**Background**

Builders of machine tools and packaging machines need a three-phase AC servo motor with a built-in encoder for horizontal feed axes. It bolts to faces that already exist and runs from drives and cables already in use. The drive holds the axis at rest, so no brake is needed.

**Goals**

- 15 N m continuous at 1500 rpm (2.3 kW), and 45 N m for short accelerations.
- Even running at low speed.
- 2500-line incremental position signal with index and commutation tracks, on 5 V.
- 30,000 hours of bearing life at rated speed, with 900 N across the shaft at the middle of the key and 300 N along it.
- The encoder can be replaced with the motor still on its machine.

**Constraints**

- Machine face: pilot 110 h7, 5 mm high; four 9 mm holes on a 145 mm circle, for M8 screws put in from the motor's side.
- Shaft end: 22 h6, 50 mm long, tip 57 mm in front of the face; key 6 x 6 x 40, 3 mm from the tip; M6 centre thread.
- Supply: 3 x 380 V. Cables end in round size 28 plugs with 4 and 15 pins, which plug in from above.
- Room: 145 mm wide, 270 mm behind the face, 130 mm above the shaft's axis with the sockets capped.
- Mass: at most 14 kg.
- Continuous rating holds in still air at 40 °C, on an aluminium plate of 400 x 400 x 20 mm.
- Splashed with coolant: IP65.
- 20,000 motors a year. This is a low-priced motor in its class, so cost matters at every piece.

The designer's answer:

**What the loads ask for**

The continuous point is 15 N m x 157 rad/s = 2.36 kW. The side load acts 34 mm in front of the face. With bearings centred 14 and 174 mm behind it, the front one carries 900 x 208/160 = 1170 N and the rear one 270 N. There is no fan, so nearly all the heat leaves through the housing and the machine plate.

**A short winding in a 131 mm body**

The torque comes from a rotor on the output shaft, without gears. A stator bore of 72 mm and a core 104 mm long put 15/(2π x 0.036² x 0.104) = 18 kPa of shear on the bore, which is moderate for a motor cooled only by its surface.

I compare two windings. A distributed one spreads each coil over several teeth, and its crossing ends would stand out about 30 mm at each end of the core. Twelve coils, each on its own tooth, stand out 12 mm. The motor reaches 239.8 mm behind the face; the distributed winding would add about 36 mm and break the 270 mm limit. Single-tooth coils can also be needle-wound in place, which suits the price.

Each coil has 54 turns of 0.95 mm wire, and four in series make a phase. With an estimated 1.41 mWb in each tooth, the motor gives 1.5 x 4 pole pairs x 216 turns x 1.41 mWb x √2 = 2.6 N m per ampere, about 2.5 after losses. Rated torque then takes 6 A. A hot phase of 57.6 m has about 2 Ω, so the copper loses 3 x 6² x 2 = 216 W; iron adds an estimated 30 W.

**Magnets and even running**

Sixteen neodymium magnets, 4 mm thick in the middle, sit on the rotor's surface in two rows of eight. Buried magnets would lose flux through the steel bridges that hold them. A 0.25 mm glass band brings the rotor to 70.5 mm and leaves a gap of 0.75 mm.

Twelve teeth and eight poles cog every 15°. The rows are therefore offset by half of that, 7.5°. The key tab of the rotor sheets lies 3.75° beside a pole, so turning over the rear half of the sheets makes the offset with a single stamping.

**Housing and the grip on the stator**

A die-cast housing 167 mm long would lose 167 x tan 1° = 2.9 mm a side to draft. An extrusion has none and brings its cooling grooves with it, so the housing is sawn from a 6063-T6 section and bored. Its corners are notched to a 65.5 mm radius, which passes the 13 mm heads of the M8 mounting screws by about 0.4 mm. An extrusion's tolerance can use that up, so the notches must be 0.5 mm deeper before release.

The stator is shrunk in. It is 0.18 mm larger than the 122 mm bore, or 0.14 at the top of H7. With the housing at 100 °C and the core at 110 °C, aluminium outgrows steel by about 0.10 mm, and 0.04 mm is left. In the thinnest wall, 3.3 mm, that gives 0.04/122 x 70 GPa x 3.3/61 = 1.2 MPa, which holds about 450 N m at a friction of 0.15. On each side, the four grooves nearest the axis are only 1.2 mm deep to keep that wall.

**Shaft and bearings**

The front bearing is a 6305, rated about 22.5 kN. The spring washer at the rear bearing adds 90 N to the 300 N along the shaft, so the equivalent load is 0.56 x 1170 + 1.9 x 390 = 1.4 kN. It lasts (22.5/1.4)³ = 4150 million turns, or 46,000 h. A 6205 has the same bore, but at 14 kN it reaches only 11,000 h.

The front bearing is locked on both rings, so the shaft end stays in place. Its outer ring is bonded, because the aluminium seat opens about 0.05 mm when warm, and a bevelled circlip takes out the end play. The rear 6204 slides in its pocket under a 90 N wave washer: over the 160 mm between bearings, the housing grows about 0.14 mm more than the shaft for 80 K.

The C45 shaft bends most at the relief under the rear end of the front bearing, 24.4 mm in diameter: 41 N m gives 29 MPa before the notch factor. Peak torque puts 36 MPa of shear on the shaft end at its keyway, taken as 18.5 mm round. With notch factors of 3 and 2, and both at one place, that makes √(87² + 3 x 72²) = 152 MPa, against about 250 MPa in fatigue for this steel.

**Shields, screws and water**

The shields, encoder cover and socket block are A380 die castings, machined where they seat or seal and at their holes. At this volume the dies pay. The front hub reaches back inside the coil ends, which saves length.

Four M5 screws hold each shield. Peak torque asks 45/0.0685 = 660 N of friction at their circle; at about 6 kN a screw and a friction of 0.15 they give 3.6 kN.

O-rings seal both spigots at 20% squeeze, a lip seal runs on the shaft, and flat HNBR gaskets lie under cover, block and sockets. The screws of block, sockets and cover end in blind holes.

**An encoder on a moving shaft end**

The bought encoder's hub sits on a 9 mm stub. Bolting its body rigidly to the shield would load the encoder with every run-out and with the shaft's growth. A slit plate of 0.3 mm spring steel holds it instead. At an estimated 150 N/mm, 0.05 mm of run-out costs 7.5 N, while the plate stays stiff against turning. Slots in its wings trim the zero by 10° each way.

**Wires**

A ring board behind the coils joins them in series and forms the star point, so none of these joints is made by hand in loose wire. Three silicone leads of 1 mm² run from its keyed plug through a bushed hole to the four-pin socket. The socket is rated 25 A and the plug 23 A, against an estimated 21 A at peak. The earth lead has its own screw under the socket block. A looped harness joins the encoder to the 15-pin socket and lets the cover come off before it is unplugged.

**Assembly and service**

The stator sheets are stacked and welded, then insulated, wound, connected and varnished. The stator goes into the hot housing from the front. Block and power socket follow, and the phase plug is pushed home from the open rear. The rotor enters from the front with its shield and both bearings. Then come the rear shield, lip seal, key and encoder. Direct current locks the rotor while the encoder is set to its zero, and the cover closes the motor.

To change the encoder, the fitter removes the cover, the plug, the central screw and the plate's two wing screws, then repeats the zero setting with the new one. The power socket is harder: its plug is reached only with the rear shield off. I accept that, since it saves an opening to seal.

**Check against the brief**

- 15 N m at 1500 rpm: to be tested in still air at 40 °C on the brief's plate. The estimate is 120 to 145 °C in the winding, against 155 °C for the wire but only 130 °C for the PET slot liners and wedges, which must become a class F laminate. The encoder may reach 118 °C against its rating of 120 °C, and the housing 119 °C, where about 0.014 mm of shrink fit remains in the loosest bore; by the sum above that still holds about 160 N m, but the pack's own tolerance or 10 K more can undo it, so the stator needs a tighter fit or a pin. These are the weakest margins. A housing this hot also burns whoever touches it: before release, the label must carry the hot-surface sign, and the manual must require a guard that lets air through wherever the motor can be reached. What the guard costs in cooling must be tested, for the encoder has only 2 K to give; one with a higher rating must be found.
- 45 N m: to be tested. Estimated at 46.6 N m with 21 A, up to about 1200 rpm; above that the voltage limits it. The buyer must say whether it is needed up to 1500 rpm, which would take fewer turns, about 26 A, and a stronger plug and socket.
- Even running: to be tested.
- Position signal: met by the encoder's 2500 lines, index and three commutation tracks on 5 V.
- Bearing life: met for fatigue at 46,000 h against 30,000; the grease at this heat is to be tested.
- Encoder replaced in place: met only where the space behind the motor can be opened. The cover must draw back about 31 mm to pass the encoder's plug, which just exceeds the 270 mm, and the tools need more. The harness also bends about 15 mm out behind the plug. Before release, the encoder needs a flat header with the plug at its side, which may cost more; at most 5 mm high, it lets the cover pass after 27 mm, at 267 mm. The wing screws need hexagon sockets for a short bent key, and the exchange must then be tried with a wall at 270 mm. The model still lacks the deeper notches, the class F slot liners and wedges, the stator's tighter fit or pin, the encoder with a higher rating, the hot-surface sign on the label, the flat header with its side plug and the hexagon sockets in the wing screws.
- Machine face, shaft end and plugs: met by a pilot of 109.98 x 5 mm, four 9 mm holes on 145 mm, a 21.99 x 50 mm shaft end with the key and thread asked for, and upright sockets of 4 and 15 pins. Open are the deeper notches and the pin plan of the cables in use, which the buyer must give.
- 380 V: met, with an estimated 270 V at the rated point.
- Room: met, at 131 of 145 mm wide, 239.8 of 270 mm behind the face and 114.3 of 130 mm above the axis.
- Mass: estimated at 12.5 kg against 14; to be weighed.
- IP65: to be tested.
- Volume: dies, moulds and an extrusion suit 20,000 a year; winding and assembly times are still to be worked out. Cost: not costed.

The 15 pins are all taken, so the winding has no temperature sensor; the drive's overload trip must protect it. At 21 A, 3 x 21² x 2 = 2.6 kW warms its 1.1 kg of copper by about 6 K a second, so the trip must be tested on a hot motor with the drives in use.

design.py (build123d, millimetres) builds the pieces and their assembly, and ends with product, the parts list, where each made piece names the folder of its shop programs. Its other words: bodies: what moves as one, the first standing still; joins: how the copies of a body hold; joints: a tree, each at 0 in the pose drawn; flexible: thin and springy; cables: drawn only; order: each copy with the way it comes from, and how far; show: about six seconds of the product at work; in_place: wound, tied or threaded where it sits; yearly: how many are made in a year; spec: the ratings, loads, sizes and flows of such a product; drives: what moves each axis; tools: tool points with their payload. Part 1 of 2:

FILE: design.py
"""AC servo motor, 130 mm frame: 8 poles, 15 N m at 1500 rpm, with a 2500-line encoder.

Pieces on the motor's axis are built along Z, which runs from the flange to the rear, with Y up.
A station (..._AT) is a distance behind the flange's face.
"""
import math

from build123d import *


# ---- Mounting face of the 130 mm servo frame: pilot 110 h7, four holes of 9 on 145
FRAME = 131
FLANGE_T = 14
FLANGE_R, FLANGE_EDGE = 11, 0.4
PILOT_D, PILOT_H, PILOT_EDGE = 109.98, 5, 1
MOUNT_CIRCLE, MOUNT_HOLE = 145, 9
BOLT_SEAT_D, CORNER_T = 14, 8  # the flange's corners are cored out behind
RECESS_D, RECESS_DEPTH = 99, 3.5
BOSS_D = 64
FACE_RIB_W, FACE_RIB_H, FACE_RIB_BLEND = 5, 2.7, 0.6
TIE_CIRCLE, TIE_ANGLE = 137, 59  # the frame screws
TIE_HOLE, TIE_BORE, TIE_SINK = 5.5, 10.5, 7
TIE_THREAD, TIE_DRILL, TIE_TAPPED, TIE_DRILLED = 5, 4.2, 15, 18

# ---- Die castings
STOCK = 0.6  # on faces that are machined
DRAFT_OUT, DRAFT_IN = 1.5, 2.5
WEB = 4
RIB_W = 3.5
LEAD_IN = 0.5

# ---- Housing
HOUSING_L = 167
ARM_W = 84  # the section is a cross
NOTCH_R = FRAME / 2  # clears the head of an M8 mounting bolt
STRIP_W = 41  # the plain strip on top
FIN_PITCH = 5
TOP_GROOVES, TOP_GROOVE_W, TOP_GROOVE_DEPTH = 4, 3.4, 2.5
NOTCH_GROOVES, NOTCH_GROOVE_FROM, NOTCH_PITCH, NOTCH_GROOVE_W, GROOVE_DEPTH = 3, 54.5, 4, 2, 2
SIDE_GROOVES, SIDE_GROOVE_W = 8, 2.8  # above and below the axis
SHALLOW_GROOVES, SHALLOW_DEPTH = 2, 1.2  # nearest the bore, where the wall bears the stator's shrink fit
FIN_R = 0.5
RAW_BORE = 120  # as extruded
SPIGOT_D, SPIGOT_L, SPIGOT_WALL, SPIGOT_PLAY = 122, 6, 4, 0.04
ORING_BORE, ORING_CORD = 118, 2
ORING_ROOT, ORING_SLOT = 118.8, 2.65
LEAD_HOLE_D, LEAD_HOLE_AT = 22, 160.5
BUSH_BORE, BUSH_L, BUSH_FLANGE, BUSH_GRIP = 19, 5.5, 24, 0.5  # lines the leads' hole
BLOCK_TAPPED, BLOCK_DRILLED = 5, 5.8  # blind, so that no water follows the screws
EARTH_X, EARTH_AT = -6, 144.5
TAG_D, TAG_HOLE, TAG_T, TAG_L, BARREL_D, BARREL_L = 8, 4.3, 0.8, 12, 3.2, 5  # DIN 46234 4-1
REAR_AT = FLANGE_T + HOUSING_L
LABEL_W, LABEL_L, LABEL_R, LABEL_T, LABEL_AT = 31, 46, 2, 0.2, 78

# ---- Bearings (bore, outside, width, over the inner ring) and their locks
FRONT_BEARING, FRONT_BEARING_AT = (25, 62, 17, 36.6), 5.5
REAR_BEARING, REAR_BEARING_AT = (20, 47, 14, 28.6), 167
HUB_WALL = 4.5
FRONT_HUB_END, REAR_HUB_LEAD = 28.5, 2
POCKET_PLAY = 0.02  # bearing pockets H7
# The bevelled circlip wedges itself along its groove's slanted flank until the front bearing is tight on its shoulder
BORE_CLIP_D, BORE_CLIP_T, BORE_CLIP_BEVEL = 65, 2, 15  # as seated; it takes up 0.27
BORE_CLIP_GROOVE, BORE_CLIP_RELIEF = 66, 0.3  # the groove begins so far before the bearing's rear face
SHAFT_CLIP_GROOVE, SHAFT_CLIP_SLOT, SHAFT_CLIP_T = 23.9, 1.3, 1.2  # DIN 471
WAVE_OD, WAVE_ID, WAVE_T, WAVE_H = 46.6, 39.2, 0.6, 2.2
WAVE_PRESS = 0.15  # its crests press on both sides; free, it is 3.3 high
SEAL_D, SEAL_W, SEAL_AT = 42, 7, 2.5  # DIN 3760; the station of its closed back
SEAL_STOP_D, SLEEVE_D, BEARING_STOP_D = 38, 49, 56.5

# ---- Shaft: end 22 h6 with a DIN 6885 key
SHAFT_D, SHAFT_TIP, SHOULDER_AT = 21.99, -57, -7
KEY_W, KEY_H, KEY_L, KEY_DEPTH, KEY_FROM_TIP, KEY_JACK = 6, 6, 40, 3.5, 3, 9
KEY_GRIP = 0.02  # keyway P9
KEY_ANGLE = 38  # from the top
TIP_THREAD, TIP_DRILL, TIP_TAPPED, TIP_DRILLED, TIP_CENTRE = 6, 5, 16, 20, 7.4
TRACK_D, SHOULDER_EDGE = 24.98, 0.2  # under the lip seal, which goes on over a sleeve; the shoulder keeps its face for the hub
SEAT_GRIP = 0.01  # bearing seats k5
CORE_BORE, CORE_GRIP = 33, 0.06
CORE_KEY_W, CORE_KEY_H, CORE_KEY_DEPTH, CORE_KEY_PLAY = 6, 1.5, 2, 0.1  # the laminations' tab and its groove
COLLAR_D, COLLAR_L, NECK_D, PASS_D = 37, 8, 26, 18
STUB_D, STUB_PLAY, STUB_AT, STUB_L = 9, 0.02, 191, 12  # for the encoder
FLAT_Y, FLAT_L, FLAT_PLAY = 3.8, 7, 0.05  # in line with the core's groove, it clocks the encoder to the poles
STUB_THREAD, STUB_DRILL, STUB_TAPPED, STUB_DRILLED = 4, 3.3, 10, 13
RELIEF_W, RELIEF_DEPTH = 2, 0.3

# ---- Stator: 12 teeth with a coil each
SHEET_T, SHEETS, STACK_AT = 0.5, 208, 34  # both cores: M400-50A strip, insulated on both faces
STACK_L = SHEET_T * SHEETS
STATOR_D, STATOR_BORE = 122, 72
STATOR_GRIP = 0.18  # 0.14 at the top of H7, of which 0.04 is left with the housing at 100 C and the pack at 110 C
TEETH, TOOTH_W, TOOTH_ROOT = 12, 10, 53.5
HALF_PITCH = 180 / TEETH
SLOT_SHOULDER, SLOT_MOUTH, SLOT_R = 38, 3.4, 0.8
WELDS, WELD_NOTCH_D, WELD_NOTCH_DEPTH = 4, 4, 1.2
PEGS, PEG_CIRCLE, PEG_ANGLE, PEG_HOLE, PEG_D, PEG_L = 2, 112, 135, 3, 2.85, 3  # locate the insulators on the pack
LINER_T, LINER_OVER = 0.3, 3.5  # its overhang, and its lips under the wedge, give 3.8 of creepage from wire to core
LINER_PLAY = 0.12  # for the stagger of the stacked sheets; varnish fills it
LINING = LINER_PLAY + LINER_T
WEDGE_W, WEDGE_T, WEDGE_R = 8.8, 0.5, 1
COIL_FROM, COIL_TO, WIRE_D = 39, 53, 0.95
NEEDLE_LANE = SLOT_MOUTH  # left between two coils for the winding needle of 3.1
TAIL_R, TAIL_SPREAD = 49, 7
CAP_R = 1.5  # the insulator's cap on each tooth; the wire turns over it beyond the liner's end
CAP_T = LINER_OVER + CAP_R
INSULATOR_D, INSULATOR_WALL, INSULATOR_H, FENCE_H = 119, 2, 12.5, 11
POSTS, POST_CIRCLE, POST_ANGLE, POST_D, POST_H, POST_HOLE, POST_HOLE_DEPTH = 3, 112.4, 45, 6, 15, 2.6, 12
BOARD_D, BOARD_BORE, BOARD_T, BOARD_HOLE = 119, 66, 1.6, 3.2
WIRE_HOLE, LEAD_PAD_HOLE, LEAD_PAD_Y, LEAD_PAD_PITCH = 1.2, 1.8, 41, 5.7
PHASE_HEADER, PHASE_PLUG, PHASE_PIN_D = (19, 7.5, 9), (17, 6.5, 5), 1.6  # the plug passes the lead bush
STACK_END = STACK_AT + STACK_L
BOARD_AT = STACK_END + POST_H

# ---- Rotor: 8 poles in two staggered rows
POLES, ROWS, STAGGER = 8, 2, 7.5
ROTOR_D, ROTOR_HOLE, ROTOR_HOLE_CIRCLE = 62, 6, 47.5
MAGNET_W, MAGNET_T, MAGNET_EDGE = 22, 4, 1.6
POLE_RIB_W, POLE_RIB_H = 1.7, 0.8  # a rib between each two magnets
POLE_ANGLE = 90 + STAGGER / 2  # the poles lie beside the key tab, so that laminations turned over stagger the second row
MAGNET_L = STACK_L / ROWS
BAND_T = 0.25
RING_D, RING_T, RING_GRIP = 68, 4, 0.09  # shrunk on; tight to 180 C at the top of H7
COLLAR_AT = STACK_END + RING_T

# ---- Rear shield and encoder cover
REAR_T = 7
SEAT_D, SEAT_BORE, SEAT_H = 79.6, 60, 3  # centres the cover
WING_PAD_D, WING_PAD_H = 8, 1  # two pads on the seat hold the encoder plate clear of it
WING_ANGLE = -15  # of the pads: it puts the encoder's read head in line with a tooth of phase U
WELL_DEPTH = 4  # inside the seat: the heads of the plate's screws float with the shaft
COVER_L, COVER_BORE, COVER_WALL, COVER_END = 51, 80, 2.5, 3
COVER_DRAFT = 1.4
COVER_FLANGE, COVER_FLANGE_T, COVER_PITCH, COVER_HOLE = 90, 5, 71, 4.5
COVER_THREAD, COVER_DRILL, COVER_TAPPED, COVER_DRILLED = 4, 3.3, 7.5, 9.7
COVER_RIBS, COVER_RIB_W, COVER_RIB_H = 24, 4.4, 2
TOWER_W, TOWER_TOP, TOWER_ROOF, TOWER_HOLE, SIGNAL_Z = 44, 59, 3.5, 25, 24.5
LEDGE_T, LEDGE_GAP, LEDGE_TAPPED, LEDGE_DRILLED = 7.5, 23, 6.3, 7.1  # two ledges keep the socket's screw holes blind
GASKET_T, GASKET_SET = 1, 0.8  # free and squeezed
COVER_AT = REAR_AT + REAR_T + GASKET_SET

# ---- Encoder and its winged plate
PLATE_D, PLATE_W, PLATE_T, PLATE_BORE = 78, 60, 0.3, 20
WING_PITCH, ENCODER_PITCH, M3_HOLE, M3_DRILL = 69, 29, 3.4, 2.5
# The plate is a gimbal: leaves along X join its middle to a frame, and leaves along Y join the frame to the wings.
# It follows the shaft's run-out (150 N/mm) and growth, and is stiff only against turning (900 N m/rad).
LEAF_L, LEAF_W, LEAF_GAP, LEAF_NECK, LEAF_R = 13.5, 1.2, 1.5, 8, 0.6
INNER_LEAF_Y, OUTER_LEAF_X = 18, 28
ISLAND_W, ISLAND_H, WING_W = 28, 18, 22
TRIM = 10  # degrees each way in the wings' slots, to set the encoder's zero
ENCODER_LAND_D, ENCODER_LAND_H = 34, 1  # only this land bears on the plate
ENCODER_D, ENCODER_H, ENCODER_FLOOR, ENCODER_HUB_D, ENCODER_WEB = 44, 17, 7, 14, (13, 16)
HEADER, PLUG = (20, 5, 6), (20, 5, 2.5)
HEADER_Y, HEADER_FLOOR, PLUG_GRIP = 14, 2, 0.04
PLATE_AT = REAR_AT + REAR_T + SEAT_H + WING_PAD_H
ENCODER_AT = PLATE_AT + PLATE_T

# ---- Sockets (round, size 28, square flange), their block and caps
BLOCK_W, BLOCK_H, BLOCK_R, BLOCK_WALL, BLOCK_POST_R, BLOCK_AT = 41.5, 25.5, 2.5, 3.5, 3.8, 156.5
STOP_D, STOP_PLAY = 5.4, 0.2  # bare pads reach through each socket's gasket: they set its squeeze and earth the shell
FOOT_RECESS, FOOT_RECESS_R = 38, 3  # holds the gasket; the rim round it stands on bare metal and earths the block
FOOT_GASKET_T, FOOT_GASKET_SET = 2, 1.5  # free and squeezed; it takes up the unevenness of the extruded strip
SOCKET_W, SOCKET_T, SOCKET_PITCH = 39, 3.5, 31
SOCKET_D, SOCKET_H, SOCKET_NECK_D, SOCKET_NECK_H, SOCKET_BORE = 32, 21, 29, 8, 26  # SOCKET_D is the coupling thread
SOCKET_BACK_D, SOCKET_BACK_L, CUP_L = 24, 6, 5
POWER_PIN_D, POWER_PIN_CIRCLE = 2.5, 13
SIGNAL_PIN_D, SIGNAL_PIN_RINGS = 1.5, ((10, 17), (5, 8))  # count and circle
DUST_D, DUST_GRIP, DUST_FLARE, DUST_SKIRT, DUST_TOP, DUST_RIM_D = 36, 1, 0.7, 14.5, 1.5, 37.5
TAB_REACH, TAB_W, TAB_T, TAB_DROOP = 29, 9, 2, 14
TETHER_REACH, TETHER_W = 27, 7
POWER_Y = FRAME / 2 + BLOCK_H + GASKET_SET
SIGNAL_Y = TOWER_TOP + GASKET_SET

UP = (Align.CENTER, Align.CENTER, Align.MIN)
DOWN = (Align.CENTER, Align.CENTER, Align.MAX)


def tan(degrees):
    return math.tan(math.radians(degrees))


def cos(degrees):
    return math.cos(math.radians(degrees))


def turned(point, degrees):
    """A point (x, y, ...) turned about the origin."""
    c, s = math.cos(math.radians(degrees)), math.sin(math.radians(degrees))
    return (point[0] * c - point[1] * s, point[0] * s + point[1] * c, *point[2:])


def around(circle, count, start=0):
    return [turned((circle / 2, 0), start + 360 * k / count) for k in range(count)]


def square(pitch):
    return [(x * pitch / 2, y * pitch / 2) for x, y in ((1, 1), (-1, 1), (-1, -1), (1, -1))]


def corner_arcs(corners):
    """For each corner (x, y) or (x, y, radius) of a closed outline: the corner, or the start, middle and end of its rounding."""
    for before, corner, after in zip(corners[-1:] + corners[:-1], corners, corners[1:] + corners[:1]):
        tip = Vector(corner[:2])
        if len(corner) == 2:
            yield [tip]
            continue
        a, b = (Vector(before[:2]) - tip).normalized(), (Vector(after[:2]) - tip).normalized()
        half, radius = math.acos(a.dot(b)) / 2, corner[2]
        yield [tip + a * radius / math.tan(half), tip + (a + b).normalized() * radius * (1 / math.sin(half) - 1), tip + b * radius / math.tan(half)]


def outline(corners, plane=Plane.XY):
    """A face through corners (x, y), or (x, y, radius) where a corner is rounded."""
    arcs = list(corner_arcs(corners))
    edges = [Edge.make_three_point_arc(*arc) for arc in arcs if len(arc) == 3]
    edges += [Edge.make_line(a[-1], b[0]) for a, b in zip(arcs, arcs[1:] + arcs[:1])]
    with BuildSketch(plane) as face:
        add(Face(Wire(edges)))
    return face.sketch


def section(corners):
    """Half a section through the axis, from corners (radius, z)."""
    return outline(corners, Plane.XZ)


def tapped_hole(thread, drill, tapped, drilled):
    """A blind tapped hole that runs from the origin toward -Z and ends in the drill's point."""
    with BuildPart() as hole:
        revolve(section([(0, 0), (thread / 2, 0), (thread / 2, -tapped), (drill / 2, -tapped), (drill / 2, -drilled),
                         (0, -drilled - drill / 2 * tan(20))]), axis=Axis.Z)
    return hole.part


TIES = around(TIE_CIRCLE, 4, TIE_ANGLE)
MOUNTS = around(MOUNT_CIRCLE, 4, 45)
WINGS = around(WING_PITCH, 2, WING_ANGLE)


# ======================================================================== frame
def spigot_cut(face, way, hub):
    """What the lathe takes off a shield's joint face at z = face; the spigot points along way."""
    r, land = (SPIGOT_D - SPIGOT_PLAY) / 2, (SPIGOT_L - ORING_SLOT) / 2
    path = [(FRAME, 0), (r, 0), (r, land), (ORING_ROOT / 2, land), (ORING_ROOT / 2, land + ORING_SLOT), (r, land + ORING_SLOT),
            (r, SPIGOT_L - LEAD_IN), (r - LEAD_IN, SPIGOT_L), (hub, SPIGOT_L), (hub, SPIGOT_L + 2), (FRAME, SPIGOT_L + 2)]
    return section([(x, face + way * z) for x, z in path])


def arm_pockets():
    """Pockets that core a shield out beside its spigot, under the arms of the housing; the short ones end at a frame screw."""
    wall, ring, start, pockets = FRAME / 2 - 2.5, SPIGOT_D / 2 + 1.2, 13, []
    for way, end in ((1, ARM_W / 2 - 3.5), (-1, ARM_W / 2 - 13.5)):
        stations = [end + (start - end) * k / 3 for k in range(4)]
        inner = [(math.sqrt(ring**2 - y**2), way * y, r) for y, r in zip(stations, (1.2, ring / 2, ring / 2, 0.9))]
        corners = [(wall, way * start, 0.9), (wall, way * end, 1.5), *inner][::way]
        pockets += [outline([turned(corner, 90 * k) for corner in corners]) for k in range(4)]
    return pockets


def corner_pockets():
    """Pockets in the rear of the flange's corners, each round the seat of a mounting bolt."""
    near, far = ARM_W / 2 - 0.8, FRAME / 2 - 3.5
    with BuildSketch() as pockets:
        with GridLocations(near + far, near + far, 2, 2):
            RectangleRounded(far - near, far - near, FLANGE_R - 2.5)
    return pockets.faces()


def barrel_pockets():
    """Slots that core the flange out between spigot and mounting hole, under the housing's barrel."""
    with BuildSketch() as slots:
        with PolarLocations(SPIGOT_D / 2 + 2.5, 4, 47):
            SlotOverall(14, 3.2, rotation=90)
    return slots.faces()


def face_rib(floor):
    """A rib of the pilot's recess along +X, with rounded crest and roots."""
    half, lean = FACE_RIB_W / 2, FACE_RIB_H * tan(10) / 2
    side = [(half + 2, floor + 1), (half + 2, floor + 0.1), (half + lean, floor + 0.1, 1), (half - lean, floor - FACE_RIB_H, 0.8)]
    with BuildPart() as rib:
        extrude(outline(side + [(-y, *rest) for y, *rest in side[::-1]], Plane.YZ), amount=(RECESS_D - BOSS_D) / 2 + 3, dir=(1, 0, 0))
    return rib.part


def front_shield_casting():
    parting, floor = FLANGE_T + STOCK, RECESS_DEPTH - PILOT_H
    rim, seat, ring_end = SPIGOT_D / 2 - SPIGOT_WALL, FRONT_BEARING[1] / 2, FLANGE_T + SPIGOT_L + STOCK
    rib = face_rib(floor)
    with BuildPart() as casting:
        with BuildSketch(Plane.XY.offset(parting)):
            RectangleRounded(FRAME, FRAME, FLANGE_R)
        extrude(amount=-parting - STOCK, taper=DRAFT_OUT)
        chamfer(casting.faces().sort_by(Axis.Z)[0].edges(), STOCK + FLANGE_EDGE)
        Cylinder(rim + 2, 4 * FLANGE_T, mode=Mode.SUBTRACT)
        revolve(section([
            (SEAL_D / 2 - 0.4, -PILOT_H), (BOSS_D / 2, -PILOT_H, 0.6), (BOSS_D / 2 + 0.4, floor, 1),  # boss
            (RECESS_D / 2 - 0.4, floor, 1), (RECESS_D / 2, -PILOT_H, 0.6),  # recess
            (PILOT_D / 2 + 0.4, -PILOT_H), (PILOT_D / 2 + 0.7, -STOCK), (SPIGOT_D / 2 + 0.7, -STOCK),  # pilot
            (SPIGOT_D / 2 + 0.7, parting), (SPIGOT_D / 2 + 0.4, ring_end), (rim, ring_end), (rim - 0.7, floor + WEB, 2),  # spigot
            (seat + HUB_WALL + 1, floor + WEB, 2), (seat + HUB_WALL, FRONT_HUB_END, 1), (seat - 0.25, FRONT_HUB_END),  # hub
            (seat - 1, FRONT_BEARING_AT + STOCK, 0.8), (BEARING_STOP_D / 2, FRONT_BEARING_AT + STOCK),
            (BEARING_STOP_D / 2 - 0.4, WEB - PILOT_H, 1), (SLEEVE_D / 2 + 0.3, WEB - PILOT_H, 1), (SLEEVE_D / 2, FRONT_BEARING_AT - 1, 0.8),  # hollow of the boss
            (SEAL_STOP_D / 2 - 0.6, FRONT_BEARING_AT - 1), (SEAL_STOP_D / 2 - 0.8, SEAL_AT - STOCK), (SEAL_D / 2 - 0.8, SEAL_AT - STOCK, 0.8)]), axis=Axis.Z)
        with PolarLocations(BOSS_D / 2 - 1, 4, 45):  # four ribs point at the mounting holes
            add(rib)
        fillet([edge for edge in casting.edges(Select.NEW) if edge.center().Z < floor - 0.01], FACE_RIB_BLEND)  # into boss and rim
        with BuildSketch(Plane.XY.offset(floor + WEB)):  # ribs from hub to spigot
            with PolarLocations((seat + rim) / 2 + 2, 8):
                Rectangle(rim - seat, RIB_W)
        extrude(amount=FLANGE_T - WEB, taper=DRAFT_IN)
        for pocket in arm_pockets() + barrel_pockets():
            extrude(Plane.XY.offset(parting) * pocket, amount=WEB + STOCK - parting, taper=DRAFT_IN, mode=Mode.SUBTRACT)
        for pocket in corner_pockets():
            extrude(Plane.XY.offset(parting) * pocket, amount=CORNER_T - parting, taper=DRAFT_IN, mode=Mode.SUBTRACT)
        with BuildSketch(Plane.XY.offset(parting)):
            with Locations(*MOUNTS):
                Circle(BOLT_SEAT_D / 2)
        extrude(amount=CORNER_T - parting, taper=-DRAFT_IN)
        with BuildSketch(Plane.XY.offset(parting)):
            with Locations(*TIES):
                Circle(TIE_HOLE / 2 - 0.25)
        extrude(amount=TIE_SINK - 1 - parting, taper=DRAFT_IN, mode=Mode.SUBTRACT)
        with BuildSketch(Plane.XY.offset(-STOCK)):  # cored for the drills
            with Locations(*MOUNTS):
                Circle(MOUNT_HOLE / 2 - 0.3)
        extrude(amount=parting + STOCK, taper=DRAFT_IN, mode=Mode.SUBTRACT)
        with BuildSketch(Plane.XY.offset(-STOCK)):
            with Locations(*TIES):
                Circle(TIE_BORE / 2 - 0.4)
        extrude(amount=TIE_SINK, taper=2 * DRAFT_IN, mode=Mode.SUBTRACT)
    return casting.part


def front_bore():
    """The front shield's bores, from the rear: bearing seat H7, its shoulder, and the seal's stop."""
    seat = (FRONT_BEARING[1] + POCKET_PLAY) / 2
    return [(seat + LEAD_IN, FRONT_HUB_END), (seat, FRONT_HUB_END - LEAD_IN), (seat, FRONT_BEARING_AT),
            (SEAL_STOP_D / 2, FRONT_BEARING_AT), (SEAL_STOP_D / 2, SEAL_AT)]


def clip_flank(radius):
    """How far the bevel of the bore circlip, and of its groove, lies behind the front bearing at that radius."""
    return BORE_CLIP_T - (radius - FRONT_BEARING[1] / 2) * tan(BORE_CLIP_BEVEL)


def make_front_shield():
    mouth, root = FRONT_BEARING[1] / 2 - 1, BORE_CLIP_GROOVE / 2
    with BuildPart() as shield:
        add(front_shield_casting())
        revolve(section([(FRAME, 0), (PILOT_D / 2, 0), (PILOT_D / 2, PILOT_EDGE - PILOT_H), (PILOT_D / 2 - PILOT_EDGE - 1, -PILOT_H - 1),
                         (FRAME, -PILOT_H - 1)]), axis=Axis.Z, mode=Mode.SUBTRACT)  # flange face and pilot
        revolve(spigot_cut(FLANGE_T, 1, PILOT_D / 2), axis=Axis.Z, mode=Mode.SUBTRACT)
        revolve(section([(0, FRONT_HUB_END), *front_bore(), (SEAL_D / 2, SEAL_AT), (SEAL_D / 2, 0.7 - PILOT_H), (SEAL_D / 2 + 0.7, -PILOT_H),
                         (0, -PILOT_H)]), axis=Axis.Z, mode=Mode.SUBTRACT)
        clip_groove = [(mouth, -BORE_CLIP_RELIEF), (root, -BORE_CLIP_RELIEF), (root, clip_flank(root)), (mouth, clip_flank(mouth))]
        revolve(section([(r, FRONT_SHOULDER_AT + z) for r, z in clip_groove]), axis=Axis.Z, mode=Mode.SUBTRACT)
        with Locations(*MOUNTS):
            Cylinder(MOUNT_HOLE / 2, FLANGE_T, align=UP, mode=Mode.SUBTRACT)
            Cone(MOUNT_HOLE / 2 + LEAD_IN, MOUNT_HOLE / 2, LEAD_IN, align=UP, mode=Mode.SUBTRACT)
        with Locations(*TIES):
            Cylinder(TIE_HOLE / 2, FLANGE_T, align=UP, mode=Mode.SUBTRACT)
            Cylinder(TIE_BORE / 2, TIE_SINK, align=UP, mode=Mode.SUBTRACT)
    return shield.part


def notch(radius):
    """The barrel that shows between two arms of the cross, in the first quarter."""
    root = math.sqrt(NOTCH_R**2 - (ARM_W / 2) ** 2)
    crest = NOTCH_R**2 / (root + ARM_W / 2)
    return [(root, ARM_W / 2, radius), (crest, crest, 0.8 * NOTCH_R), (ARM_W / 2, root, radius)]


def all_quarters(quarter):
    half = quarter + [(-x, y, r) for x, y, r in quarter[::-1]]
    return half + [(-x, -y, r) for x, y, r in half]


def groove(middle, way, width, depth):
    """The corners of a groove in a face that is followed anticlockwise along way."""
    (x, y), (u, v) = middle, way
    return [(x + u * along - v * deep, y + v * along + u * deep, FIN_R)
            for along, deep in ((-width / 2, 0), (-width / 2, depth), (width / 2, depth), (width / 2, 0))]


def housing_corners():
    out, arm, quarter = FRAME / 2, ARM_W / 2, []
    notch_grooves = [NOTCH_GROOVE_FROM + k * NOTCH_PITCH for k in range(NOTCH_GROOVES)]
    for k in range(SIDE_GROOVES):
        quarter += groove((out, (k + 0.5) * FIN_PITCH), (0, 1), SIDE_GROOVE_W, SHALLOW_DEPTH if k < SHALLOW_GROOVES else GROOVE_DEPTH)
    quarter += [(out, arm, FIN_R)]
    for x in notch_grooves[::-1]:
        quarter += groove((x, arm), (-1, 0), NOTCH_GROOVE_W, GROOVE_DEPTH)
    quarter += notch(FIN_R)
    for y in notch_grooves[:-1]:
        quarter += groove((arm, y), (0, 1), NOTCH_GROOVE_W, GROOVE_DEPTH)
    quarter += [(arm, out, FIN_R)]
    for k in reversed(range(TOP_GROOVES)):
        quarter += groove(((STRIP_W + TOP_GROOVE_W) / 2 + k * FIN_PITCH, out), (-1, 0), TOP_GROOVE_W, TOP_GROOVE_DEPTH)
    return all_quarters(quarter)


def make_housing():
    r, shoulder, rear_seat = STATOR_D / 2, STACK_END - FLANGE_T, HOUSING_L - SPIGOT_L - STOCK
    with BuildPart() as housing:
        extrude(outline(housing_corners()), amount=HOUSING_L)
        Cylinder(RAW_BORE / 2, HOUSING_L, align=UP, mode=Mode.SUBTRACT)
        revolve(section([(0, 0), (r + LEAD_IN, 0), (r, 1.5), (r, shoulder), (r - 2, shoulder + 2), (0, shoulder + 2)]),
                axis=Axis.Z, mode=Mode.SUBTRACT)  # stator seat H7, which ends in a conical stop
        revolve(section([(0, HOUSING_L), (SPIGOT_D / 2 + LEAD_IN, HOUSING_L), (SPIGOT_D / 2, HOUSING_L - 1.5), (SPIGOT_D / 2, rear_seat),
                         (0, rear_seat)]), axis=Axis.Z, mode=Mode.SUBTRACT)
        with Locations(*[Location((x, y, z), (tilt, 0, 0)) for x, y in TIES for z, tilt in ((0, 180), (HOUSING_L, 0))]):
            add(tapped_hole(TIE_THREAD, TIE_DRILL, TIE_TAPPED, TIE_DRILLED), mode=Mode.SUBTRACT)
        with BuildSketch(Plane.XZ.offset(-FRAME / 2)):  # under the socket block
            with Locations((0, LEAD_HOLE_AT - FLANGE_T)):
                Circle(LEAD_HOLE_D / 2)
            with Locations((EARTH_X, EARTH_AT - FLANGE_T)):
                Circle(4 / 2)
        extrude(amount=FRAME / 4, mode=Mode.SUBTRACT)
        with Locations(*[Location((x, FRAME / 2, BLOCK_AT - FLANGE_T + z), (-90, 0, 0)) for x, z in square(SOCKET_PITCH)]):
            add(tapped_hole(3, M3_DRILL, BLOCK_TAPPED, BLOCK_DRILLED), mode=Mode.SUBTRACT)
    return housing.part


REAR_HUB_END = REAR_BEARING_AT - REAR_AT - REAR_HUB_LEAD
REAR_FLOOR = REAR_BEARING_AT - REAR_AT + REAR_BEARING[2] + WAVE_H


def rear_shield_casting():
    rim, seat, back, web = SPIGOT_D / 2 - SPIGOT_WALL, REAR_BEARING[1] / 2, REAR_T + STOCK, REAR_T - WEB
    ring_end, top, bore, well = -SPIGOT_L - STOCK, REAR_T + SEAT_H, PASS_D / 2 + 1, REAR_T + SEAT_H - WELL_DEPTH
    with BuildPart() as casting:
        cross = all_quarters([(FRAME / 2, ARM_W / 2, 1.5), *notch(1.5), (ARM_W / 2, FRAME / 2, 1.5)])
        extrude(outline(cross, Plane.XY.offset(-STOCK)), amount=back + STOCK, taper=DRAFT_OUT)
        Cylinder(rim + 2, 4 * REAR_T, mode=Mode.SUBTRACT)
        revolve(section([
            (bore - 0.3, well), (SEAT_BORE / 2 - 0.4, well, 0.8), (SEAT_BORE / 2, top), (SEAT_D / 2 + 0.4, top),  # encoder seat
            (SEAT_D / 2 + 0.7, back), (SPIGOT_D / 2 + 0.7, back), (SPIGOT_D / 2 + 0.7, -STOCK), (SPIGOT_D / 2 + 0.4, ring_end),
            (rim, ring_end), (rim - 0.7, web, 2),  # spigot
            (seat + HUB_WALL + 0.9, web, 2), (seat + HUB_WALL, REAR_HUB_END, 1), (seat - 0.25, REAR_HUB_END),  # hub
            (seat - 1, REAR_FLOOR - STOCK, 0.8), (bore - 0.8, REAR_FLOOR - STOCK)]), axis=Axis.Z)
        with BuildSketch(Plane.XY.offset(top)):
            with Locations(*WINGS):
                Circle(WING_PAD_D / 2)
        extrude(amount=WING_PAD_H + STOCK, taper=2 * DRAFT_IN)
        with BuildSketch(Plane.XY.offset(web)):  # ribs, and bosses for the cover's screws
            with PolarLocations((seat + rim) / 2 + 2, 4, 45):
                Rectangle(rim - seat, RIB_W)
        extrude(amount=-REAR_T, taper=DRAFT_IN)
        for pocket in arm_pockets():
            extrude(Plane.XY.offset(-STOCK) * pocket, amount=web + STOCK, taper=DRAFT_IN, mode=Mode.SUBTRACT)
        with BuildSketch(Plane.XY.offset(back)):  # cored for the drills
            with Locations(*TIES):
                Circle(TIE_HOLE / 2 - 0.25)
        extrude(amount=-back - STOCK, taper=DRAFT_IN, mode=Mode.SUBTRACT)
        with BuildSketch(Plane.XY.offset(web)):
            with Locations(*square(COVER_PITCH)):
                Circle(COVER_THREAD + 0.5)
        extrude(amount=-web - SPIGOT_L + 0.5, taper=DRAFT_IN)
    return casting.part


def rear_bore():
    """The rear shield's pocket H7, from the front: the outer ring slides in it, with the wave washer behind."""
    seat = (REAR_BEARING[1] + POCKET_PLAY) / 2
    return [(seat + LEAD_IN, REAR_HUB_END), (seat, REAR_HUB_END + LEAD_IN), (seat, REAR_FLOOR), (PASS_D / 2 + 1, REAR_FLOOR),
            (PASS_D / 2 + 1, REAR_T + 1)]


def make_rear_shield():
    top, pads = REAR_T + SEAT_H, PLATE_AT - REAR_AT
    with BuildPart() as shield:
        add(rear_shield_casting())
        revolve(spigot_cut(0, -1, SPIGOT_D / 2 - SPIGOT_WALL - 0.5), axis=Axis.Z, mode=Mode.SUBTRACT)
        revolve(section([(0, REAR_HUB_END), *rear_bore(), (0, REAR_T + 1)]), axis=Axis.Z, mode=Mode.SUBTRACT)
        revolve(section([(FRAME, REAR_T), (SEAT_D / 2, REAR_T), (SEAT_D / 2, top - LEAD_IN), (SEAT_D / 2 - 2 * LEAD_IN, top + LEAD_IN),
                         (FRAME, top + LEAD_IN)]), axis=Axis.Z, mode=Mode.SUBTRACT)
        split(bisect_by=Plane.XY.offset(pads), keep=Keep.BOTTOM)
        with Locations(*TIES):
            Cylinder(TIE_HOLE / 2, REAR_T, align=UP, mode=Mode.SUBTRACT)
        with Locations(*WINGS):
            Cylinder(3 / 2, pads, align=UP, mode=Mode.SUBTRACT)
        with Locations(*[(x, y, REAR_T) for x, y in square(COVER_PITCH)]):
            add(tapped_hole(COVER_THREAD, COVER_DRILL, COVER_TAPPED, COVER_DRILLED), mode=Mode.SUBTRACT)
    return shield.part


def keyhole(diameter, width, top, radius):
    """The cover's cup with the tower that carries the signal socket."""
    with BuildSketch() as shape:
        Circle(diameter / 2)
        Rectangle(width, top, align=(Align.CENTER, Align.MIN))
        fillet([v for v in shape.vertices() if v.Y > 1], radius)
    return shape.sketch


def cover_mouth():
    return keyhole(COVER_BORE, TOWER_W - 2 * COVER_WALL, TOWER_TOP - LEDGE_T, 2.5)


def cover_flange():
    with BuildSketch() as flange:
        RectangleRounded(COVER_FLANGE, COVER_FLANGE, (COVER_FLANGE - COVER_PITCH) / 2)
    return flange.sketch


def encoder_cover_casting():
    parting, cup = Plane.XY.offset(-STOCK), COVER_BORE / 2 + COVER_WALL
    with BuildPart() as casting:
        extrude(parting * keyhole(2 * cup, TOWER_W, SIGNAL_Y + 1.4, 3.5), amount=COVER_L + STOCK, taper=COVER_DRAFT)
        fillet(casting.faces().sort_by(Axis.Z)[-1].edges(), 1.5)
        extrude(parting * cover_flange(), amount=COVER_FLANGE_T + STOCK, taper=DRAFT_IN)
        with BuildSketch(parting):
            with Locations(*[spot for spot in PolarLocations(cup + COVER_RIB_H, COVER_RIBS) if spot.position.Y < cup - 4]):
                Rectangle(COVER_RIB_H + 2 * COVER_WALL, COVER_RIB_W, align=(Align.MAX, Align.CENTER))
        extrude(amount=COVER_L - COVER_END, taper=COVER_DRAFT)
        extrude(parting * cover_mouth(), amount=COVER_L - COVER_END + STOCK, taper=COVER_DRAFT, mode=Mode.SUBTRACT)
        fillet(casting.faces().filter_by(Plane.XY).sort_by(Axis.Z)[-2].edges(), 1)
        with BuildSketch(parting):  # the roof is thin between the ledges
            with Locations((0, TOWER_TOP - TOWER_ROOF)):
                RectangleRounded(LEDGE_GAP, 2 * LEDGE_T, 2.5, align=(Align.CENTER, Align.MAX))
        extrude(amount=COVER_L - COVER_END - 1, taper=COVER_DRAFT, mode=Mode.SUBTRACT)
    return casting.part


def make_encoder_cover():
    with BuildPart() as cover:
        add(encoder_cover_casting())
        split(bisect_by=Plane.XY)
        split(bisect_by=Plane.XZ.offset(-TOWER_TOP))
        with BuildSketch(Plane.XZ.offset(-TOWER_TOP)):
            with Locations(*[(x, SIGNAL_Z + z) for x, z in square(SOCKET_PITCH)]):
                Circle(STOP_D / 2)
        extrude(amount=-GASKET_SET)
        with Locations(*square(COVER_PITCH)):
            Cylinder(COVER_HOLE / 2, COVER_FLANGE_T, align=UP, mode=Mode.SUBTRACT)
        with BuildSketch(Plane.XZ.offset(-TOWER_TOP)):
            with Locations((0, SIGNAL_Z)):
                Circle(TOWER_HOLE / 2)
        extrude(amount=2 * LEDGE_T, mode=Mode.SUBTRACT)
        with Locations(*[Location((x, SIGNAL_Y, SIGNAL_Z + z), (-90, 0, 0)) for x, z in square(SOCKET_PITCH)]):
            add(tapped_hole(3, M3_DRILL, LEDGE_TAPPED, LEDGE_DRILLED), mode=Mode.SUBTRACT)
    return cover.part


def cover_gasket_outline():
    edge, corner, neck, top = COVER_FLANGE / 2, (COVER_FLANGE - COVER_PITCH) / 2, TOWER_W / 2 + 1, TOWER_TOP
    side = [(edge, -edge, corner), (edge, edge, corner), (neck, edge, 2), (neck, top, 2)]
    return side + [(-x, y, r) for x, y, r in side[::-1]]


def make_cover_gasket():
    with BuildPart() as gasket:
        with BuildSketch():
            add(outline(cover_gasket_outline()))
            add(cover_mouth(), mode=Mode.SUBTRACT)
            with Locations(*square(COVER_PITCH)):
                Circle(COVER_HOLE / 2, mode=Mode.SUBTRACT)
        extrude(amount=GASKET_T)
    return gasket.part


def block_room(width):
    """The way through the socket block, between its four screw posts."""
    half, post = width / 2, SOCKET_PITCH / 2 - BLOCK_POST_R
    return [turned(p, 90 * k) for k in range(4) for p in ((half, post, 1.8), (post, post, BLOCK_POST_R - 0.5), (post, half, 1.8))]


def socket_block_casting():
    parting, height = Plane.XY.offset(BLOCK_H + GASKET_SET + STOCK), BLOCK_H + GASKET_SET + 2 * STOCK
    with BuildPart() as casting:
        with BuildSketch(parting):
            RectangleRounded(BLOCK_W, BLOCK_W, BLOCK_R)
        extrude(amount=-height, taper=1)
        extrude(parting * outline(block_room(BLOCK_W - 2 * BLOCK_WALL)), amount=-height, taper=2, mode=Mode.SUBTRACT)
    return casting.part


def make_socket_block():
    with BuildPart() as block:
        add(socket_block_casting())
        Box(2 * BLOCK_W, 2 * BLOCK_W, BLOCK_H, align=UP, mode=Mode.INTERSECT)
        with BuildSketch():
            RectangleRounded(FOOT_RECESS, FOOT_RECESS, FOOT_RECESS_R)
        extrude(amount=FOOT_GASKET_SET, mode=Mode.SUBTRACT)
        with Locations(*[(x, y, BLOCK_H) for x, y in square(SOCKET_PITCH)]):
            Cylinder(STOP_D / 2, GASKET_SET, align=UP)
        with Locations(*square(SOCKET_PITCH)):
            Cylinder(M3_HOLE / 2, BLOCK_H + GASKET_SET, align=UP, mode=Mode.SUBTRACT)
    return block.part


BLOCK_GASKET_W, BLOCK_GASKET_ROOM = FOOT_RECESS - 0.6, BLOCK_W - 2 * BLOCK_WALL - 1.5


def make_block_gasket():
    with BuildPart() as gasket:
        with BuildSketch():
            RectangleRounded(BLOCK_GASKET_W, BLOCK_GASKET_W, FOOT_RECESS_R)
            add(outline(block_room(BLOCK_GASKET_ROOM)), mode=Mode.SUBTRACT)
            with Locations(*square(SOCKET_PITCH)):
                Circle(M3_HOLE / 2, mode=Mode.SUBTRACT)
        extrude(amount=FOOT_GASKET_T)
    return gasket.part


DUST_H = SOCKET_H + DUST_TOP
DUST_FOOT = -(GASKET_T + GASKET_SET) / 2


def make_dust_cap():
    """Cap, pull tab, tether and the socket's gasket in one; the socket's flange stands on z = 0."""
    bore, hem = (SOCKET_D - DUST_GRIP) / 2, SOCKET_H - DUST_SKIRT
    root, droop = DUST_D / 2 - 1, (TAB_REACH - DUST_D / 2) * tan(TAB_DROOP)
    with BuildPart() as cap:
        revolve(section([(0, SOCKET_H), (bore, SOCKET_H), (bore, hem + 1), (bore + DUST_FLARE, hem), (DUST_D / 2, hem, 0.5), (DUST_D / 2, SOCKET_H),
                         (DUST_RIM_D / 2, SOCKET_H), (DUST_RIM_D / 2, DUST_H, 0.6), (bore - 1, DUST_H), (bore - 2, DUST_H - 0.4),
                         (0, DUST_H - 0.4)]), axis=Axis.Z)
        extrude(section([(-root, DUST_H - 0.2), (-TAB_REACH, DUST_H - droop, 0.8), (-TAB_REACH, DUST_H - droop - TAB_T, 0.8),
                         (-root, DUST_H - TAB_T - 0.2)]), amount=TAB_W / 2, both=True)
        with BuildSketch(Plane.XZ):  # tether
            for inset, mode in ((0, Mode.ADD), (GASKET_T, Mode.SUBTRACT)):
                top, foot = DUST_H - 0.2 - inset, DUST_FOOT + inset
                add(outline([(root, foot), (TETHER_REACH - 2 - 0.75 * inset, foot, 4 - inset), (TETHER_REACH + 1 - inset, 0.55 * DUST_H, 20 - inset),
                             (TETHER_REACH - 2 - 0.75 * inset, top, 6 - inset), (root, top)]), mode=mode)
        extrude(amount=TETHER_W / 2, both=True)
        with BuildSketch(Plane.XY.offset(DUST_FOOT)):
            RectangleRounded(SOCKET_W, SOCKET_W, BLOCK_R)
            Circle(bore + DUST_FLARE, mode=Mode.SUBTRACT)
            with Locations(*square(SOCKET_PITCH)):
                Circle((STOP_D + STOP_PLAY) / 2, mode=Mode.SUBTRACT)
        extrude(amount=GASKET_T)
    return cap.part


def make_label():
    with BuildPart() as label:
        with BuildSketch():
            RectangleRounded(LABEL_W, LABEL_L, LABEL_R)
        extrude(amount=LABEL_T)
    return label.part


# ======================================================================== stator
TOOTH_ANGLES = [HALF_PITCH * (2 * k + 1) for k in range(TEETH)]
SLOT_ANGLES = [HALF_PITCH * 2 * k for k in range(TEETH)]
WELD_NOTCHES = around(STATOR_D + WELD_NOTCH_D - 2 * WELD_NOTCH_DEPTH, WELDS, HALF_PITCH)
PEG_SPOTS = around(PEG_CIRCLE, PEGS, PEG_ANGLE)


def slot_wall(inset):
    """A slot's wall along +X, from its mouth by the tooth's tip and flank round the bottom and back, inset so far."""
    shoulder, flank, root, radius = SLOT_SHOULDER + inset, TOOTH_W / 2 + inset, TOOTH_ROOT - inset, SLOT_R - inset
    side = [(shoulder, -SLOT_MOUTH / 2), (shoulder, flank / cos(HALF_PITCH) - shoulder * tan(HALF_PITCH), radius), turned((root, flank, radius), -HALF_PITCH)]
    return side + [(root / cos(HALF_PITCH), 0, radius)] + [(p[0], -p[1], *p[2:]) for p in side[::-1]]


def slot_outline():
    mouth = [(STATOR_BORE / 2 - 1, SLOT_MOUTH / 2), (SLOT_SHOULDER, SLOT_MOUTH / 2, 0.3)]
    return [(p[0], -p[1], *p[2:]) for p in mouth] + slot_wall(0)[1:-1] + mouth[::-1]


def make_stator_lamination():
    with BuildPart() as sheet:
        with BuildSketch():
            Circle((STATOR_D + STATOR_GRIP) / 2)
            Circle(STATOR_BORE / 2, mode=Mode.SUBTRACT)
            with PolarLocations(0, TEETH):
                add(outline(slot_outline()), mode=Mode.SUBTRACT)
            with Locations(*WELD_NOTCHES):
                Circle(WELD_NOTCH_D / 2, mode=Mode.SUBTRACT)
            with Locations(*PEG_SPOTS):
                Circle(PEG_HOLE / 2, mode=Mode.SUBTRACT)
        extrude(amount=SHEET_T)
    return sheet.part


LINER_L = STACK_L + 2 * LINER_OVER
LINER_SECTION = slot_wall(LINER_PLAY) + slot_wall(LINING)[::-1]


def make_slot_liner():
    with BuildPart() as liner:
        extrude(outline(LINER_SECTION), amount=LINER_L, dir=(0, 0, 1))
    return liner.part


def make_slot_wedge():
    with BuildPart() as wedge:
        with BuildSketch():
            RectangleRounded(LINER_L, WEDGE_W, WEDGE_R)
        extrude(amount=WEDGE_T)
    return wedge.part


POST_SPOTS = around(POST_CIRCLE, POSTS, POST_ANGLE)


def make_end_insulator():
    inner, wall = COIL_FROM - INSULATOR_WALL - 0.1, TOOTH_ROOT + 0.1
    with BuildPart() as tooth:
        extrude(outline([(-TOOTH_W / 2, 0), (TOOTH_W / 2, 0), (TOOTH_W / 2, CAP_T, CAP_R), (-TOOTH_W / 2, CAP_T, CAP_R)],
                        Plane.YZ.offset(inner + 1)), amount=wall - inner, dir=(1, 0, 0))
        with BuildSketch():  # the fence that keeps the coil out of the bore
            with Locations((inner + INSULATOR_WALL / 2, 0)):
                Rectangle(INSULATOR_WALL, TOOTH_W - 0.2)
        extrude(amount=FENCE_H, taper=1)
        with BuildSketch():  # the cap is cored from below
            with Locations(((COIL_FROM + COIL_TO) / 2, 0)):
                RectangleRounded(COIL_TO - COIL_FROM, TOOTH_W - 2 * INSULATOR_WALL, 1)
        extrude(amount=CAP_T - INSULATOR_WALL, taper=1, mode=Mode.SUBTRACT)
    with BuildPart() as insulator:
        Cylinder(INSULATOR_D / 2, INSULATOR_WALL, align=UP)
        with BuildSketch():
            RegularPolygon(wall + INSULATOR_WALL + 0.2, TEETH, major_radius=False)
        extrude(amount=INSULATOR_H, taper=1)
        with BuildSketch(Plane.XY.offset(INSULATOR_H)):
            RegularPolygon(wall + INSULATOR_H * tan(1), TEETH, major_radius=False)
        extrude(amount=-INSULATOR_H, taper=1, mode=Mode.SUBTRACT)
        with PolarLocations(0, TEETH, HALF_PITCH):
            add(tooth.part)
        with Locations(*PEG_SPOTS):
            Cylinder(PEG_D / 2, PEG_L, align=DOWN)
        chamfer(insulator.edges().group_by(Axis.Z)[0], LEAD_IN)
    return insulator.part


def make_terminal_insulator():
    """The rear end's insulator, with posts for the connection board."""
    with BuildPart() as insulator:
        add(make_end_insulator())
        with Locations(*POST_SPOTS):
            Cone(POST_D / 2 + 0.2, POST_D / 2, POST_H, align=UP)
        with Locations(*[(x, y, POST_H) for x, y in POST_SPOTS]):
            Cone(POST_HOLE / 2 - 0.1, POST_HOLE / 2, POST_HOLE_DEPTH, align=DOWN, mode=Mode.SUBTRACT)
    return insulator.part


def make_coil():
    """54 turns round a tooth that lies along +X, in a room that takes 57 in plain layers; drawn as one bundle with its two ends"""
    width, length, radius = TOOTH_W + 2 * LINING, STACK_L + 2 * CAP_T, CAP_R
    with BuildPart() as coil:
        for x in (COIL_FROM, COIL_TO):
            build = x * tan(HALF_PITCH) - NEEDLE_LANE / 2 / cos(HALF_PITCH) - width / 2
            with BuildSketch(Plane.YZ.offset(x)):
                RectangleRounded(width + 2 * build, length + 2 * build, radius + build)
        loft(ruled=True)
        with BuildSketch(Plane.YZ):
            RectangleRounded(width, length, radius)
        extrude(amount=STATOR_D, mode=Mode.SUBTRACT)
        with Locations((TAIL_R, -TAIL_SPREAD, STACK_L / 2), (TAIL_R, TAIL_SPREAD, STACK_L / 2)):
            Cylinder(WIRE_D / 2, POST_H + BOARD_T + 1, align=UP)
    return coil.part


TAIL_SPOTS = [[turned((TAIL_R, side * TAIL_SPREAD), angle) for side in (-1, 1)] for angle in TOOTH_ANGLES]
LEAD_SPOTS = [(k * LEAD_PAD_PITCH, LEAD_PAD_Y) for k in (-1, 0, 1)]  # U, V, W


def make_connection_board():
    with BuildPart() as board:
        with BuildSketch():
            Circle(BOARD_D / 2)
            Circle(BOARD_BORE / 2, mode=Mode.SUBTRACT)
            with Locations(*POST_SPOTS):
                Circle(BOARD_HOLE / 2, mode=Mode.SUBTRACT)
            with Locations(*[spot for pair in TAIL_SPOTS for spot in pair]):
                Circle(WIRE_HOLE / 2, mode=Mode.SUBTRACT)
            with Locations(*LEAD_SPOTS):
                Circle(LEAD_PAD_HOLE / 2, mode=Mode.SUBTRACT)
        extrude(amount=BOARD_T)
    return board.part


# ======================================================================== rotor
SHAFT_END = STUB_AT + STUB_L
KEY_AT = SHAFT_TIP + KEY_FROM_TIP + KEY_L / 2
KEY_FLOOR, CORE_KEY_FLOOR = SHAFT_D / 2 - KEY_DEPTH, CORE_BORE / 2 - CORE_KEY_DEPTH
CLIP_AT = FRONT_BEARING_AT - SHAFT_CLIP_SLOT
FRONT_SEAT_D, REAR_SEAT_D, CORE_SEAT_D = FRONT_BEARING[0] + SEAT_GRIP, REAR_BEARING[0] + SEAT_GRIP, CORE_BORE + CORE_GRIP
FRONT_SHOULDER_AT, REAR_SEAT_END = FRONT_BEARING_AT + FRONT_BEARING[2], REAR_BEARING_AT + REAR_BEARING[2]
RING_BORE = CORE_SEAT_D - RING_GRIP
# Grooves (root diameter, station, width): a relief at each ground shoulder, and the circlip's
SHAFT_GROOVES = [(SHAFT_D - 2 * RELIEF_DEPTH, SHOULDER_AT - RELIEF_W, RELIEF_W), (SHAFT_CLIP_GROOVE, CLIP_AT, SHAFT_CLIP_SLOT),
                 (FRONT_SEAT_D - 2 * RELIEF_DEPTH, FRONT_SHOULDER_AT - RELIEF_W, RELIEF_W),
                 (CORE_SEAT_D - 2 * RELIEF_DEPTH, COLLAR_AT - RELIEF_W, RELIEF_W),
                 (REAR_SEAT_D - 2 * RELIEF_DEPTH, REAR_BEARING_AT, RELIEF_W), (STUB_D - 2 * RELIEF_DEPTH, STUB_AT, RELIEF_W)]


def shaft_front(stock=0):
    """The shaft from its tip to the collar, with so much grinding stock on the journals."""
    end, track, seat, core = SHAFT_D / 2 + stock, TRACK_D / 2 + stock, FRONT_SEAT_D / 2 + stock, CORE_SEAT_D / 2 + stock
    tip, nose = 0.8 + stock, SHOULDER_EDGE + stock  # chamfers
    return [(end - tip, SHAFT_TIP), (end, SHAFT_TIP + tip), (end, SHOULDER_AT), (track - nose, SHOULDER_AT), (track, SHOULDER_AT + 2.5 * nose),
            (track, CLIP_AT + 0.5), (seat, CLIP_AT + 0.8), (seat, FRONT_SHOULDER_AT), (core - LEAD_IN - stock, FRONT_SHOULDER_AT),
            (core, FRONT_SHOULDER_AT + 4 * (LEAD_IN + stock)), (core, COLLAR_AT), (COLLAR_D / 2, COLLAR_AT)]

def shaft_rear(stock=0):
    """The shaft from its rear end to the collar."""
    stub, seat, lead = (STUB_D - STUB_PLAY) / 2 + stock, REAR_SEAT_D / 2 + stock, LEAD_IN + stock
    return [(stub - lead, SHAFT_END), (stub, SHAFT_END - lead), (stub, STUB_AT), (PASS_D / 2 - LEAD_IN, STUB_AT), (PASS_D / 2, STUB_AT - LEAD_IN),
            (PASS_D / 2, REAR_SEAT_END + LEAD_IN), (seat - lead, REAR_SEAT_END + LEAD_IN), (seat, REAR_SEAT_END - stock), (seat, REAR_BEARING_AT),
            (NECK_D / 2, REAR_BEARING_AT), (NECK_D / 2, COLLAR_AT + COLLAR_L), (COLLAR_D / 2 - LEAD_IN, COLLAR_AT + COLLAR_L),
            (COLLAR_D / 2, COLLAR_AT + COLLAR_L - LEAD_IN)]


def make_shaft():
    with BuildPart() as shaft:
        revolve(section([(0, SHAFT_TIP), *shaft_front(), *shaft_rear()[::-1], (0, SHAFT_END)]), axis=Axis.Z)
        for root, station, width in SHAFT_GROOVES:
            with BuildSketch(Plane.XZ):
                with Locations((root / 2, station)):
                    Rectangle(COLLAR_D, width, align=Align.MIN)
            revolve(axis=Axis.Z, mode=Mode.SUBTRACT)
        with Locations(Location((0, 0, SHAFT_TIP), (180, 0, 0))):  # tapped centre, DIN 332 D
            add(tapped_hole(TIP_THREAD, TIP_DRILL, TIP_TAPPED, TIP_DRILLED), mode=Mode.SUBTRACT)
            Cone(0, TIP_CENTRE / 2, TIP_CENTRE / 2 * tan(60), align=DOWN, mode=Mode.SUBTRACT)
        with Locations((0, 0, SHAFT_END)):
            add(tapped_hole(STUB_THREAD, STUB_DRILL, STUB_TAPPED, STUB_DRILLED), mode=Mode.SUBTRACT)
        with BuildSketch(Plane.XZ.offset(-KEY_FLOOR)):
            with Locations((0, KEY_AT)):
                SlotOverall(KEY_L - KEY_GRIP, KEY_W - KEY_GRIP, rotation=90)
        extrude(amount=-KEY_H, mode=Mode.SUBTRACT)
        with BuildSketch(Plane.XZ.offset(-CORE_KEY_FLOOR)):
            with Locations((0, (FRONT_SHOULDER_AT + STACK_END) / 2)):
                SlotCenterToCenter(STACK_END - FRONT_SHOULDER_AT, CORE_KEY_W, rotation=90)
        extrude(amount=-2 * CORE_KEY_DEPTH, mode=Mode.SUBTRACT)
        with Locations((0, FLAT_Y, SHAFT_END)):
            Box(STUB_D, STUB_D, FLAT_L, align=(Align.CENTER, Align.MIN, Align.MAX), mode=Mode.SUBTRACT)
    return shaft.part


def make_rotor_lamination():
    with BuildPart() as sheet:
        with BuildSketch():
            Circle(ROTOR_D / 2)
            with PolarLocations(ROTOR_D / 2, POLES, POLE_ANGLE + 180 / POLES):
                RectangleRounded(2 * POLE_RIB_H, POLE_RIB_W, 0.3)
            Circle(CORE_BORE / 2, mode=Mode.SUBTRACT)
            with Locations((0, CORE_BORE / 2)):
                RectangleRounded(CORE_KEY_W - CORE_KEY_PLAY, 2 * CORE_KEY_H, 0.5)
            with PolarLocations(ROTOR_HOLE_CIRCLE / 2, POLES):
                Circle(ROTOR_HOLE / 2, mode=Mode.SUBTRACT)
        extrude(amount=SHEET_T)
    return sheet.part


def make_balance_ring():
    with BuildPart() as ring:
        with BuildSketch():
            Circle(RING_D / 2)
            Circle(RING_BORE / 2, mode=Mode.SUBTRACT)
        extrude(amount=RING_T)
        chamfer(ring.faces().sort_by(Axis.Z)[-1].edges(), LEAD_IN)
    return ring.part


def make_magnet():
    r = ROTOR_D / 2
    edge = math.sqrt(r**2 - (MAGNET_W / 2) ** 2)
    with BuildPart() as magnet:
        with BuildSketch():
            with BuildLine():
                back = ThreePointArc((edge, -MAGNET_W / 2), (r, 0), (edge, MAGNET_W / 2))
                crown = ThreePointArc((edge + MAGNET_EDGE, -MAGNET_W / 2), (r + MAGNET_T, 0), (edge + MAGNET_EDGE, MAGNET_W / 2))
                Line(back @ 0, crown @ 0)
                Line(back @ 1, crown @ 1)
            make_face()
        extrude(amount=MAGNET_L, dir=(0, 0, 1))
    return magnet.part


def tube(bore, outside, length, edge=0):
    with BuildPart() as ring:
        Cylinder(outside / 2, length, align=UP)
        if edge:
            chamfer(ring.edges().filter_by(GeomType.CIRCLE), edge)
        Cylinder(bore / 2, length, align=UP, mode=Mode.SUBTRACT)
    return ring.part


def make_magnet_band():
    return tube(ROTOR_D + 2 * MAGNET_T, ROTOR_D + 2 * (MAGNET_T + BAND_T), STACK_L)


# ======================================================================== encoder
def plate_windows():
    """The cut-outs that free the leaves: a window each side of the middle, and a slit between each pair of leaves and the frame."""
    neck, end, r = LEAF_NECK / 2, LEAF_NECK / 2 + LEAF_L, LEAF_R
    half = [(end, INNER_LEAF_Y, r), (neck, INNER_LEAF_Y, r), (neck, INNER_LEAF_Y - LEAF_GAP, r), (ISLAND_W / 2, ISLAND_H / 2, 5)]
    window = half + [(x, -y, radius) for x, y, radius in half[::-1]]
    inner, outer = ([(x, -end, r), (x + LEAF_GAP, -end, r), (x + LEAF_GAP, end, r), (x, end, r)] for x in (INNER_LEAF_Y + LEAF_W, OUTER_LEAF_X - LEAF_GAP))
    return [[turned(corner, start + side) for corner in cut] for cut, start in ((window, 0), (inner, 90), (outer, 0)) for side in (0, 180)]


def make_encoder_plate():
    leaf, neck, far = OUTER_LEAF_X + LEAF_W, LEAF_NECK / 2, PLATE_D / 2 + 1
    wing = leaf + LEAF_GAP
    beside_wing = [(leaf, far), (leaf, neck, LEAF_R), (wing, neck, LEAF_R), (wing, WING_W / 2, 1), (far, WING_W / 2), (far, far)]
    with BuildPart() as plate:
        with BuildSketch() as flat:
            Circle(PLATE_D / 2)
            Rectangle(2 * PLATE_D, PLATE_W, mode=Mode.INTERSECT)
            for u, v in square(2):
                add(outline([(u * x, v * y, *radius) for x, y, *radius in beside_wing]), mode=Mode.SUBTRACT)
            fillet([p for p in flat.vertices() if abs(p.Y) > 1 and math.hypot(p.X, p.Y) > PLATE_D / 2 - 0.01], 1)
            Circle(PLATE_BORE / 2, mode=Mode.SUBTRACT)
            for window in plate_windows():
                add(outline(window), mode=Mode.SUBTRACT)
            for side in (0, 180):
                with BuildLine(mode=Mode.PRIVATE) as path:
                    CenterArc((0, 0), WING_PITCH / 2, side - TRIM, 2 * TRIM)
                SlotArc(path.wire(), M3_HOLE, mode=Mode.SUBTRACT)
            with Locations(*around(ENCODER_PITCH, 2, 90)):
                Circle(M3_HOLE / 2, mode=Mode.SUBTRACT)
        extrude(amount=PLATE_T)
    return plate.part


def make_encoder_body():
    r, hub = ENCODER_D / 2, ENCODER_HUB_D / 2 + 0.03
    with BuildPart() as body:
        revolve(section([(hub, 0), (ENCODER_LAND_D / 2, 0), (ENCODER_LAND_D / 2, ENCODER_LAND_H), (r, ENCODER_LAND_H, 0.5), (r, ENCODER_H),
                         (r - 2, ENCODER_H), (r - 2, ENCODER_FLOOR), (hub, ENCODER_FLOOR)]), axis=Axis.Z)
        with Locations(*around(ENCODER_PITCH, 2, 90)):
            Cylinder(3 / 2, ENCODER_FLOOR, align=UP, mode=Mode.SUBTRACT)
        with Locations((0, -r + 6, ENCODER_FLOOR)):  # lamp
            with Locations((8, 2, 0)):
                Cylinder(2.5, 4, align=UP)
    return body.part


def make_encoder_hub():
    """The hub with its slotted disc; it stands on the shaft's shoulder, and its flat marks the index."""
    r, (web, head), disc = ENCODER_HUB_D / 2, ENCODER_WEB, ENCODER_H - 3
    with BuildPart() as hub:
        revolve(section([(STUB_D / 2 + 0.3, 0), (r, 0), (r, disc), (ENCODER_D / 2 - 3, disc), (ENCODER_D / 2 - 3, disc + 1), (r - 2, disc + 1),
                         (r - 2, head + 5), (3.8, head + 5), (3.8, head), (2.2, head), (2.2, web), (STUB_D / 2, web), (STUB_D / 2, 0.3)]), axis=Axis.Z)
        with Locations((0, FLAT_Y + FLAT_PLAY, web)):
            Box(STUB_D - 2, 1, FLAT_L, align=(Align.CENTER, Align.MIN, Align.MAX))
    return hub.part


def make_encoder_board():
    return tube(ENCODER_HUB_D - 2, ENCODER_D, BOARD_T)


def make_encoder_chip():
    with BuildPart() as chip:
        Box(10, 4.4, 1.7, align=UP)
        with GridLocations(1.27, 0, 8, 1):
            Box(0.4, 6, 0.8, align=UP)
    return chip.part
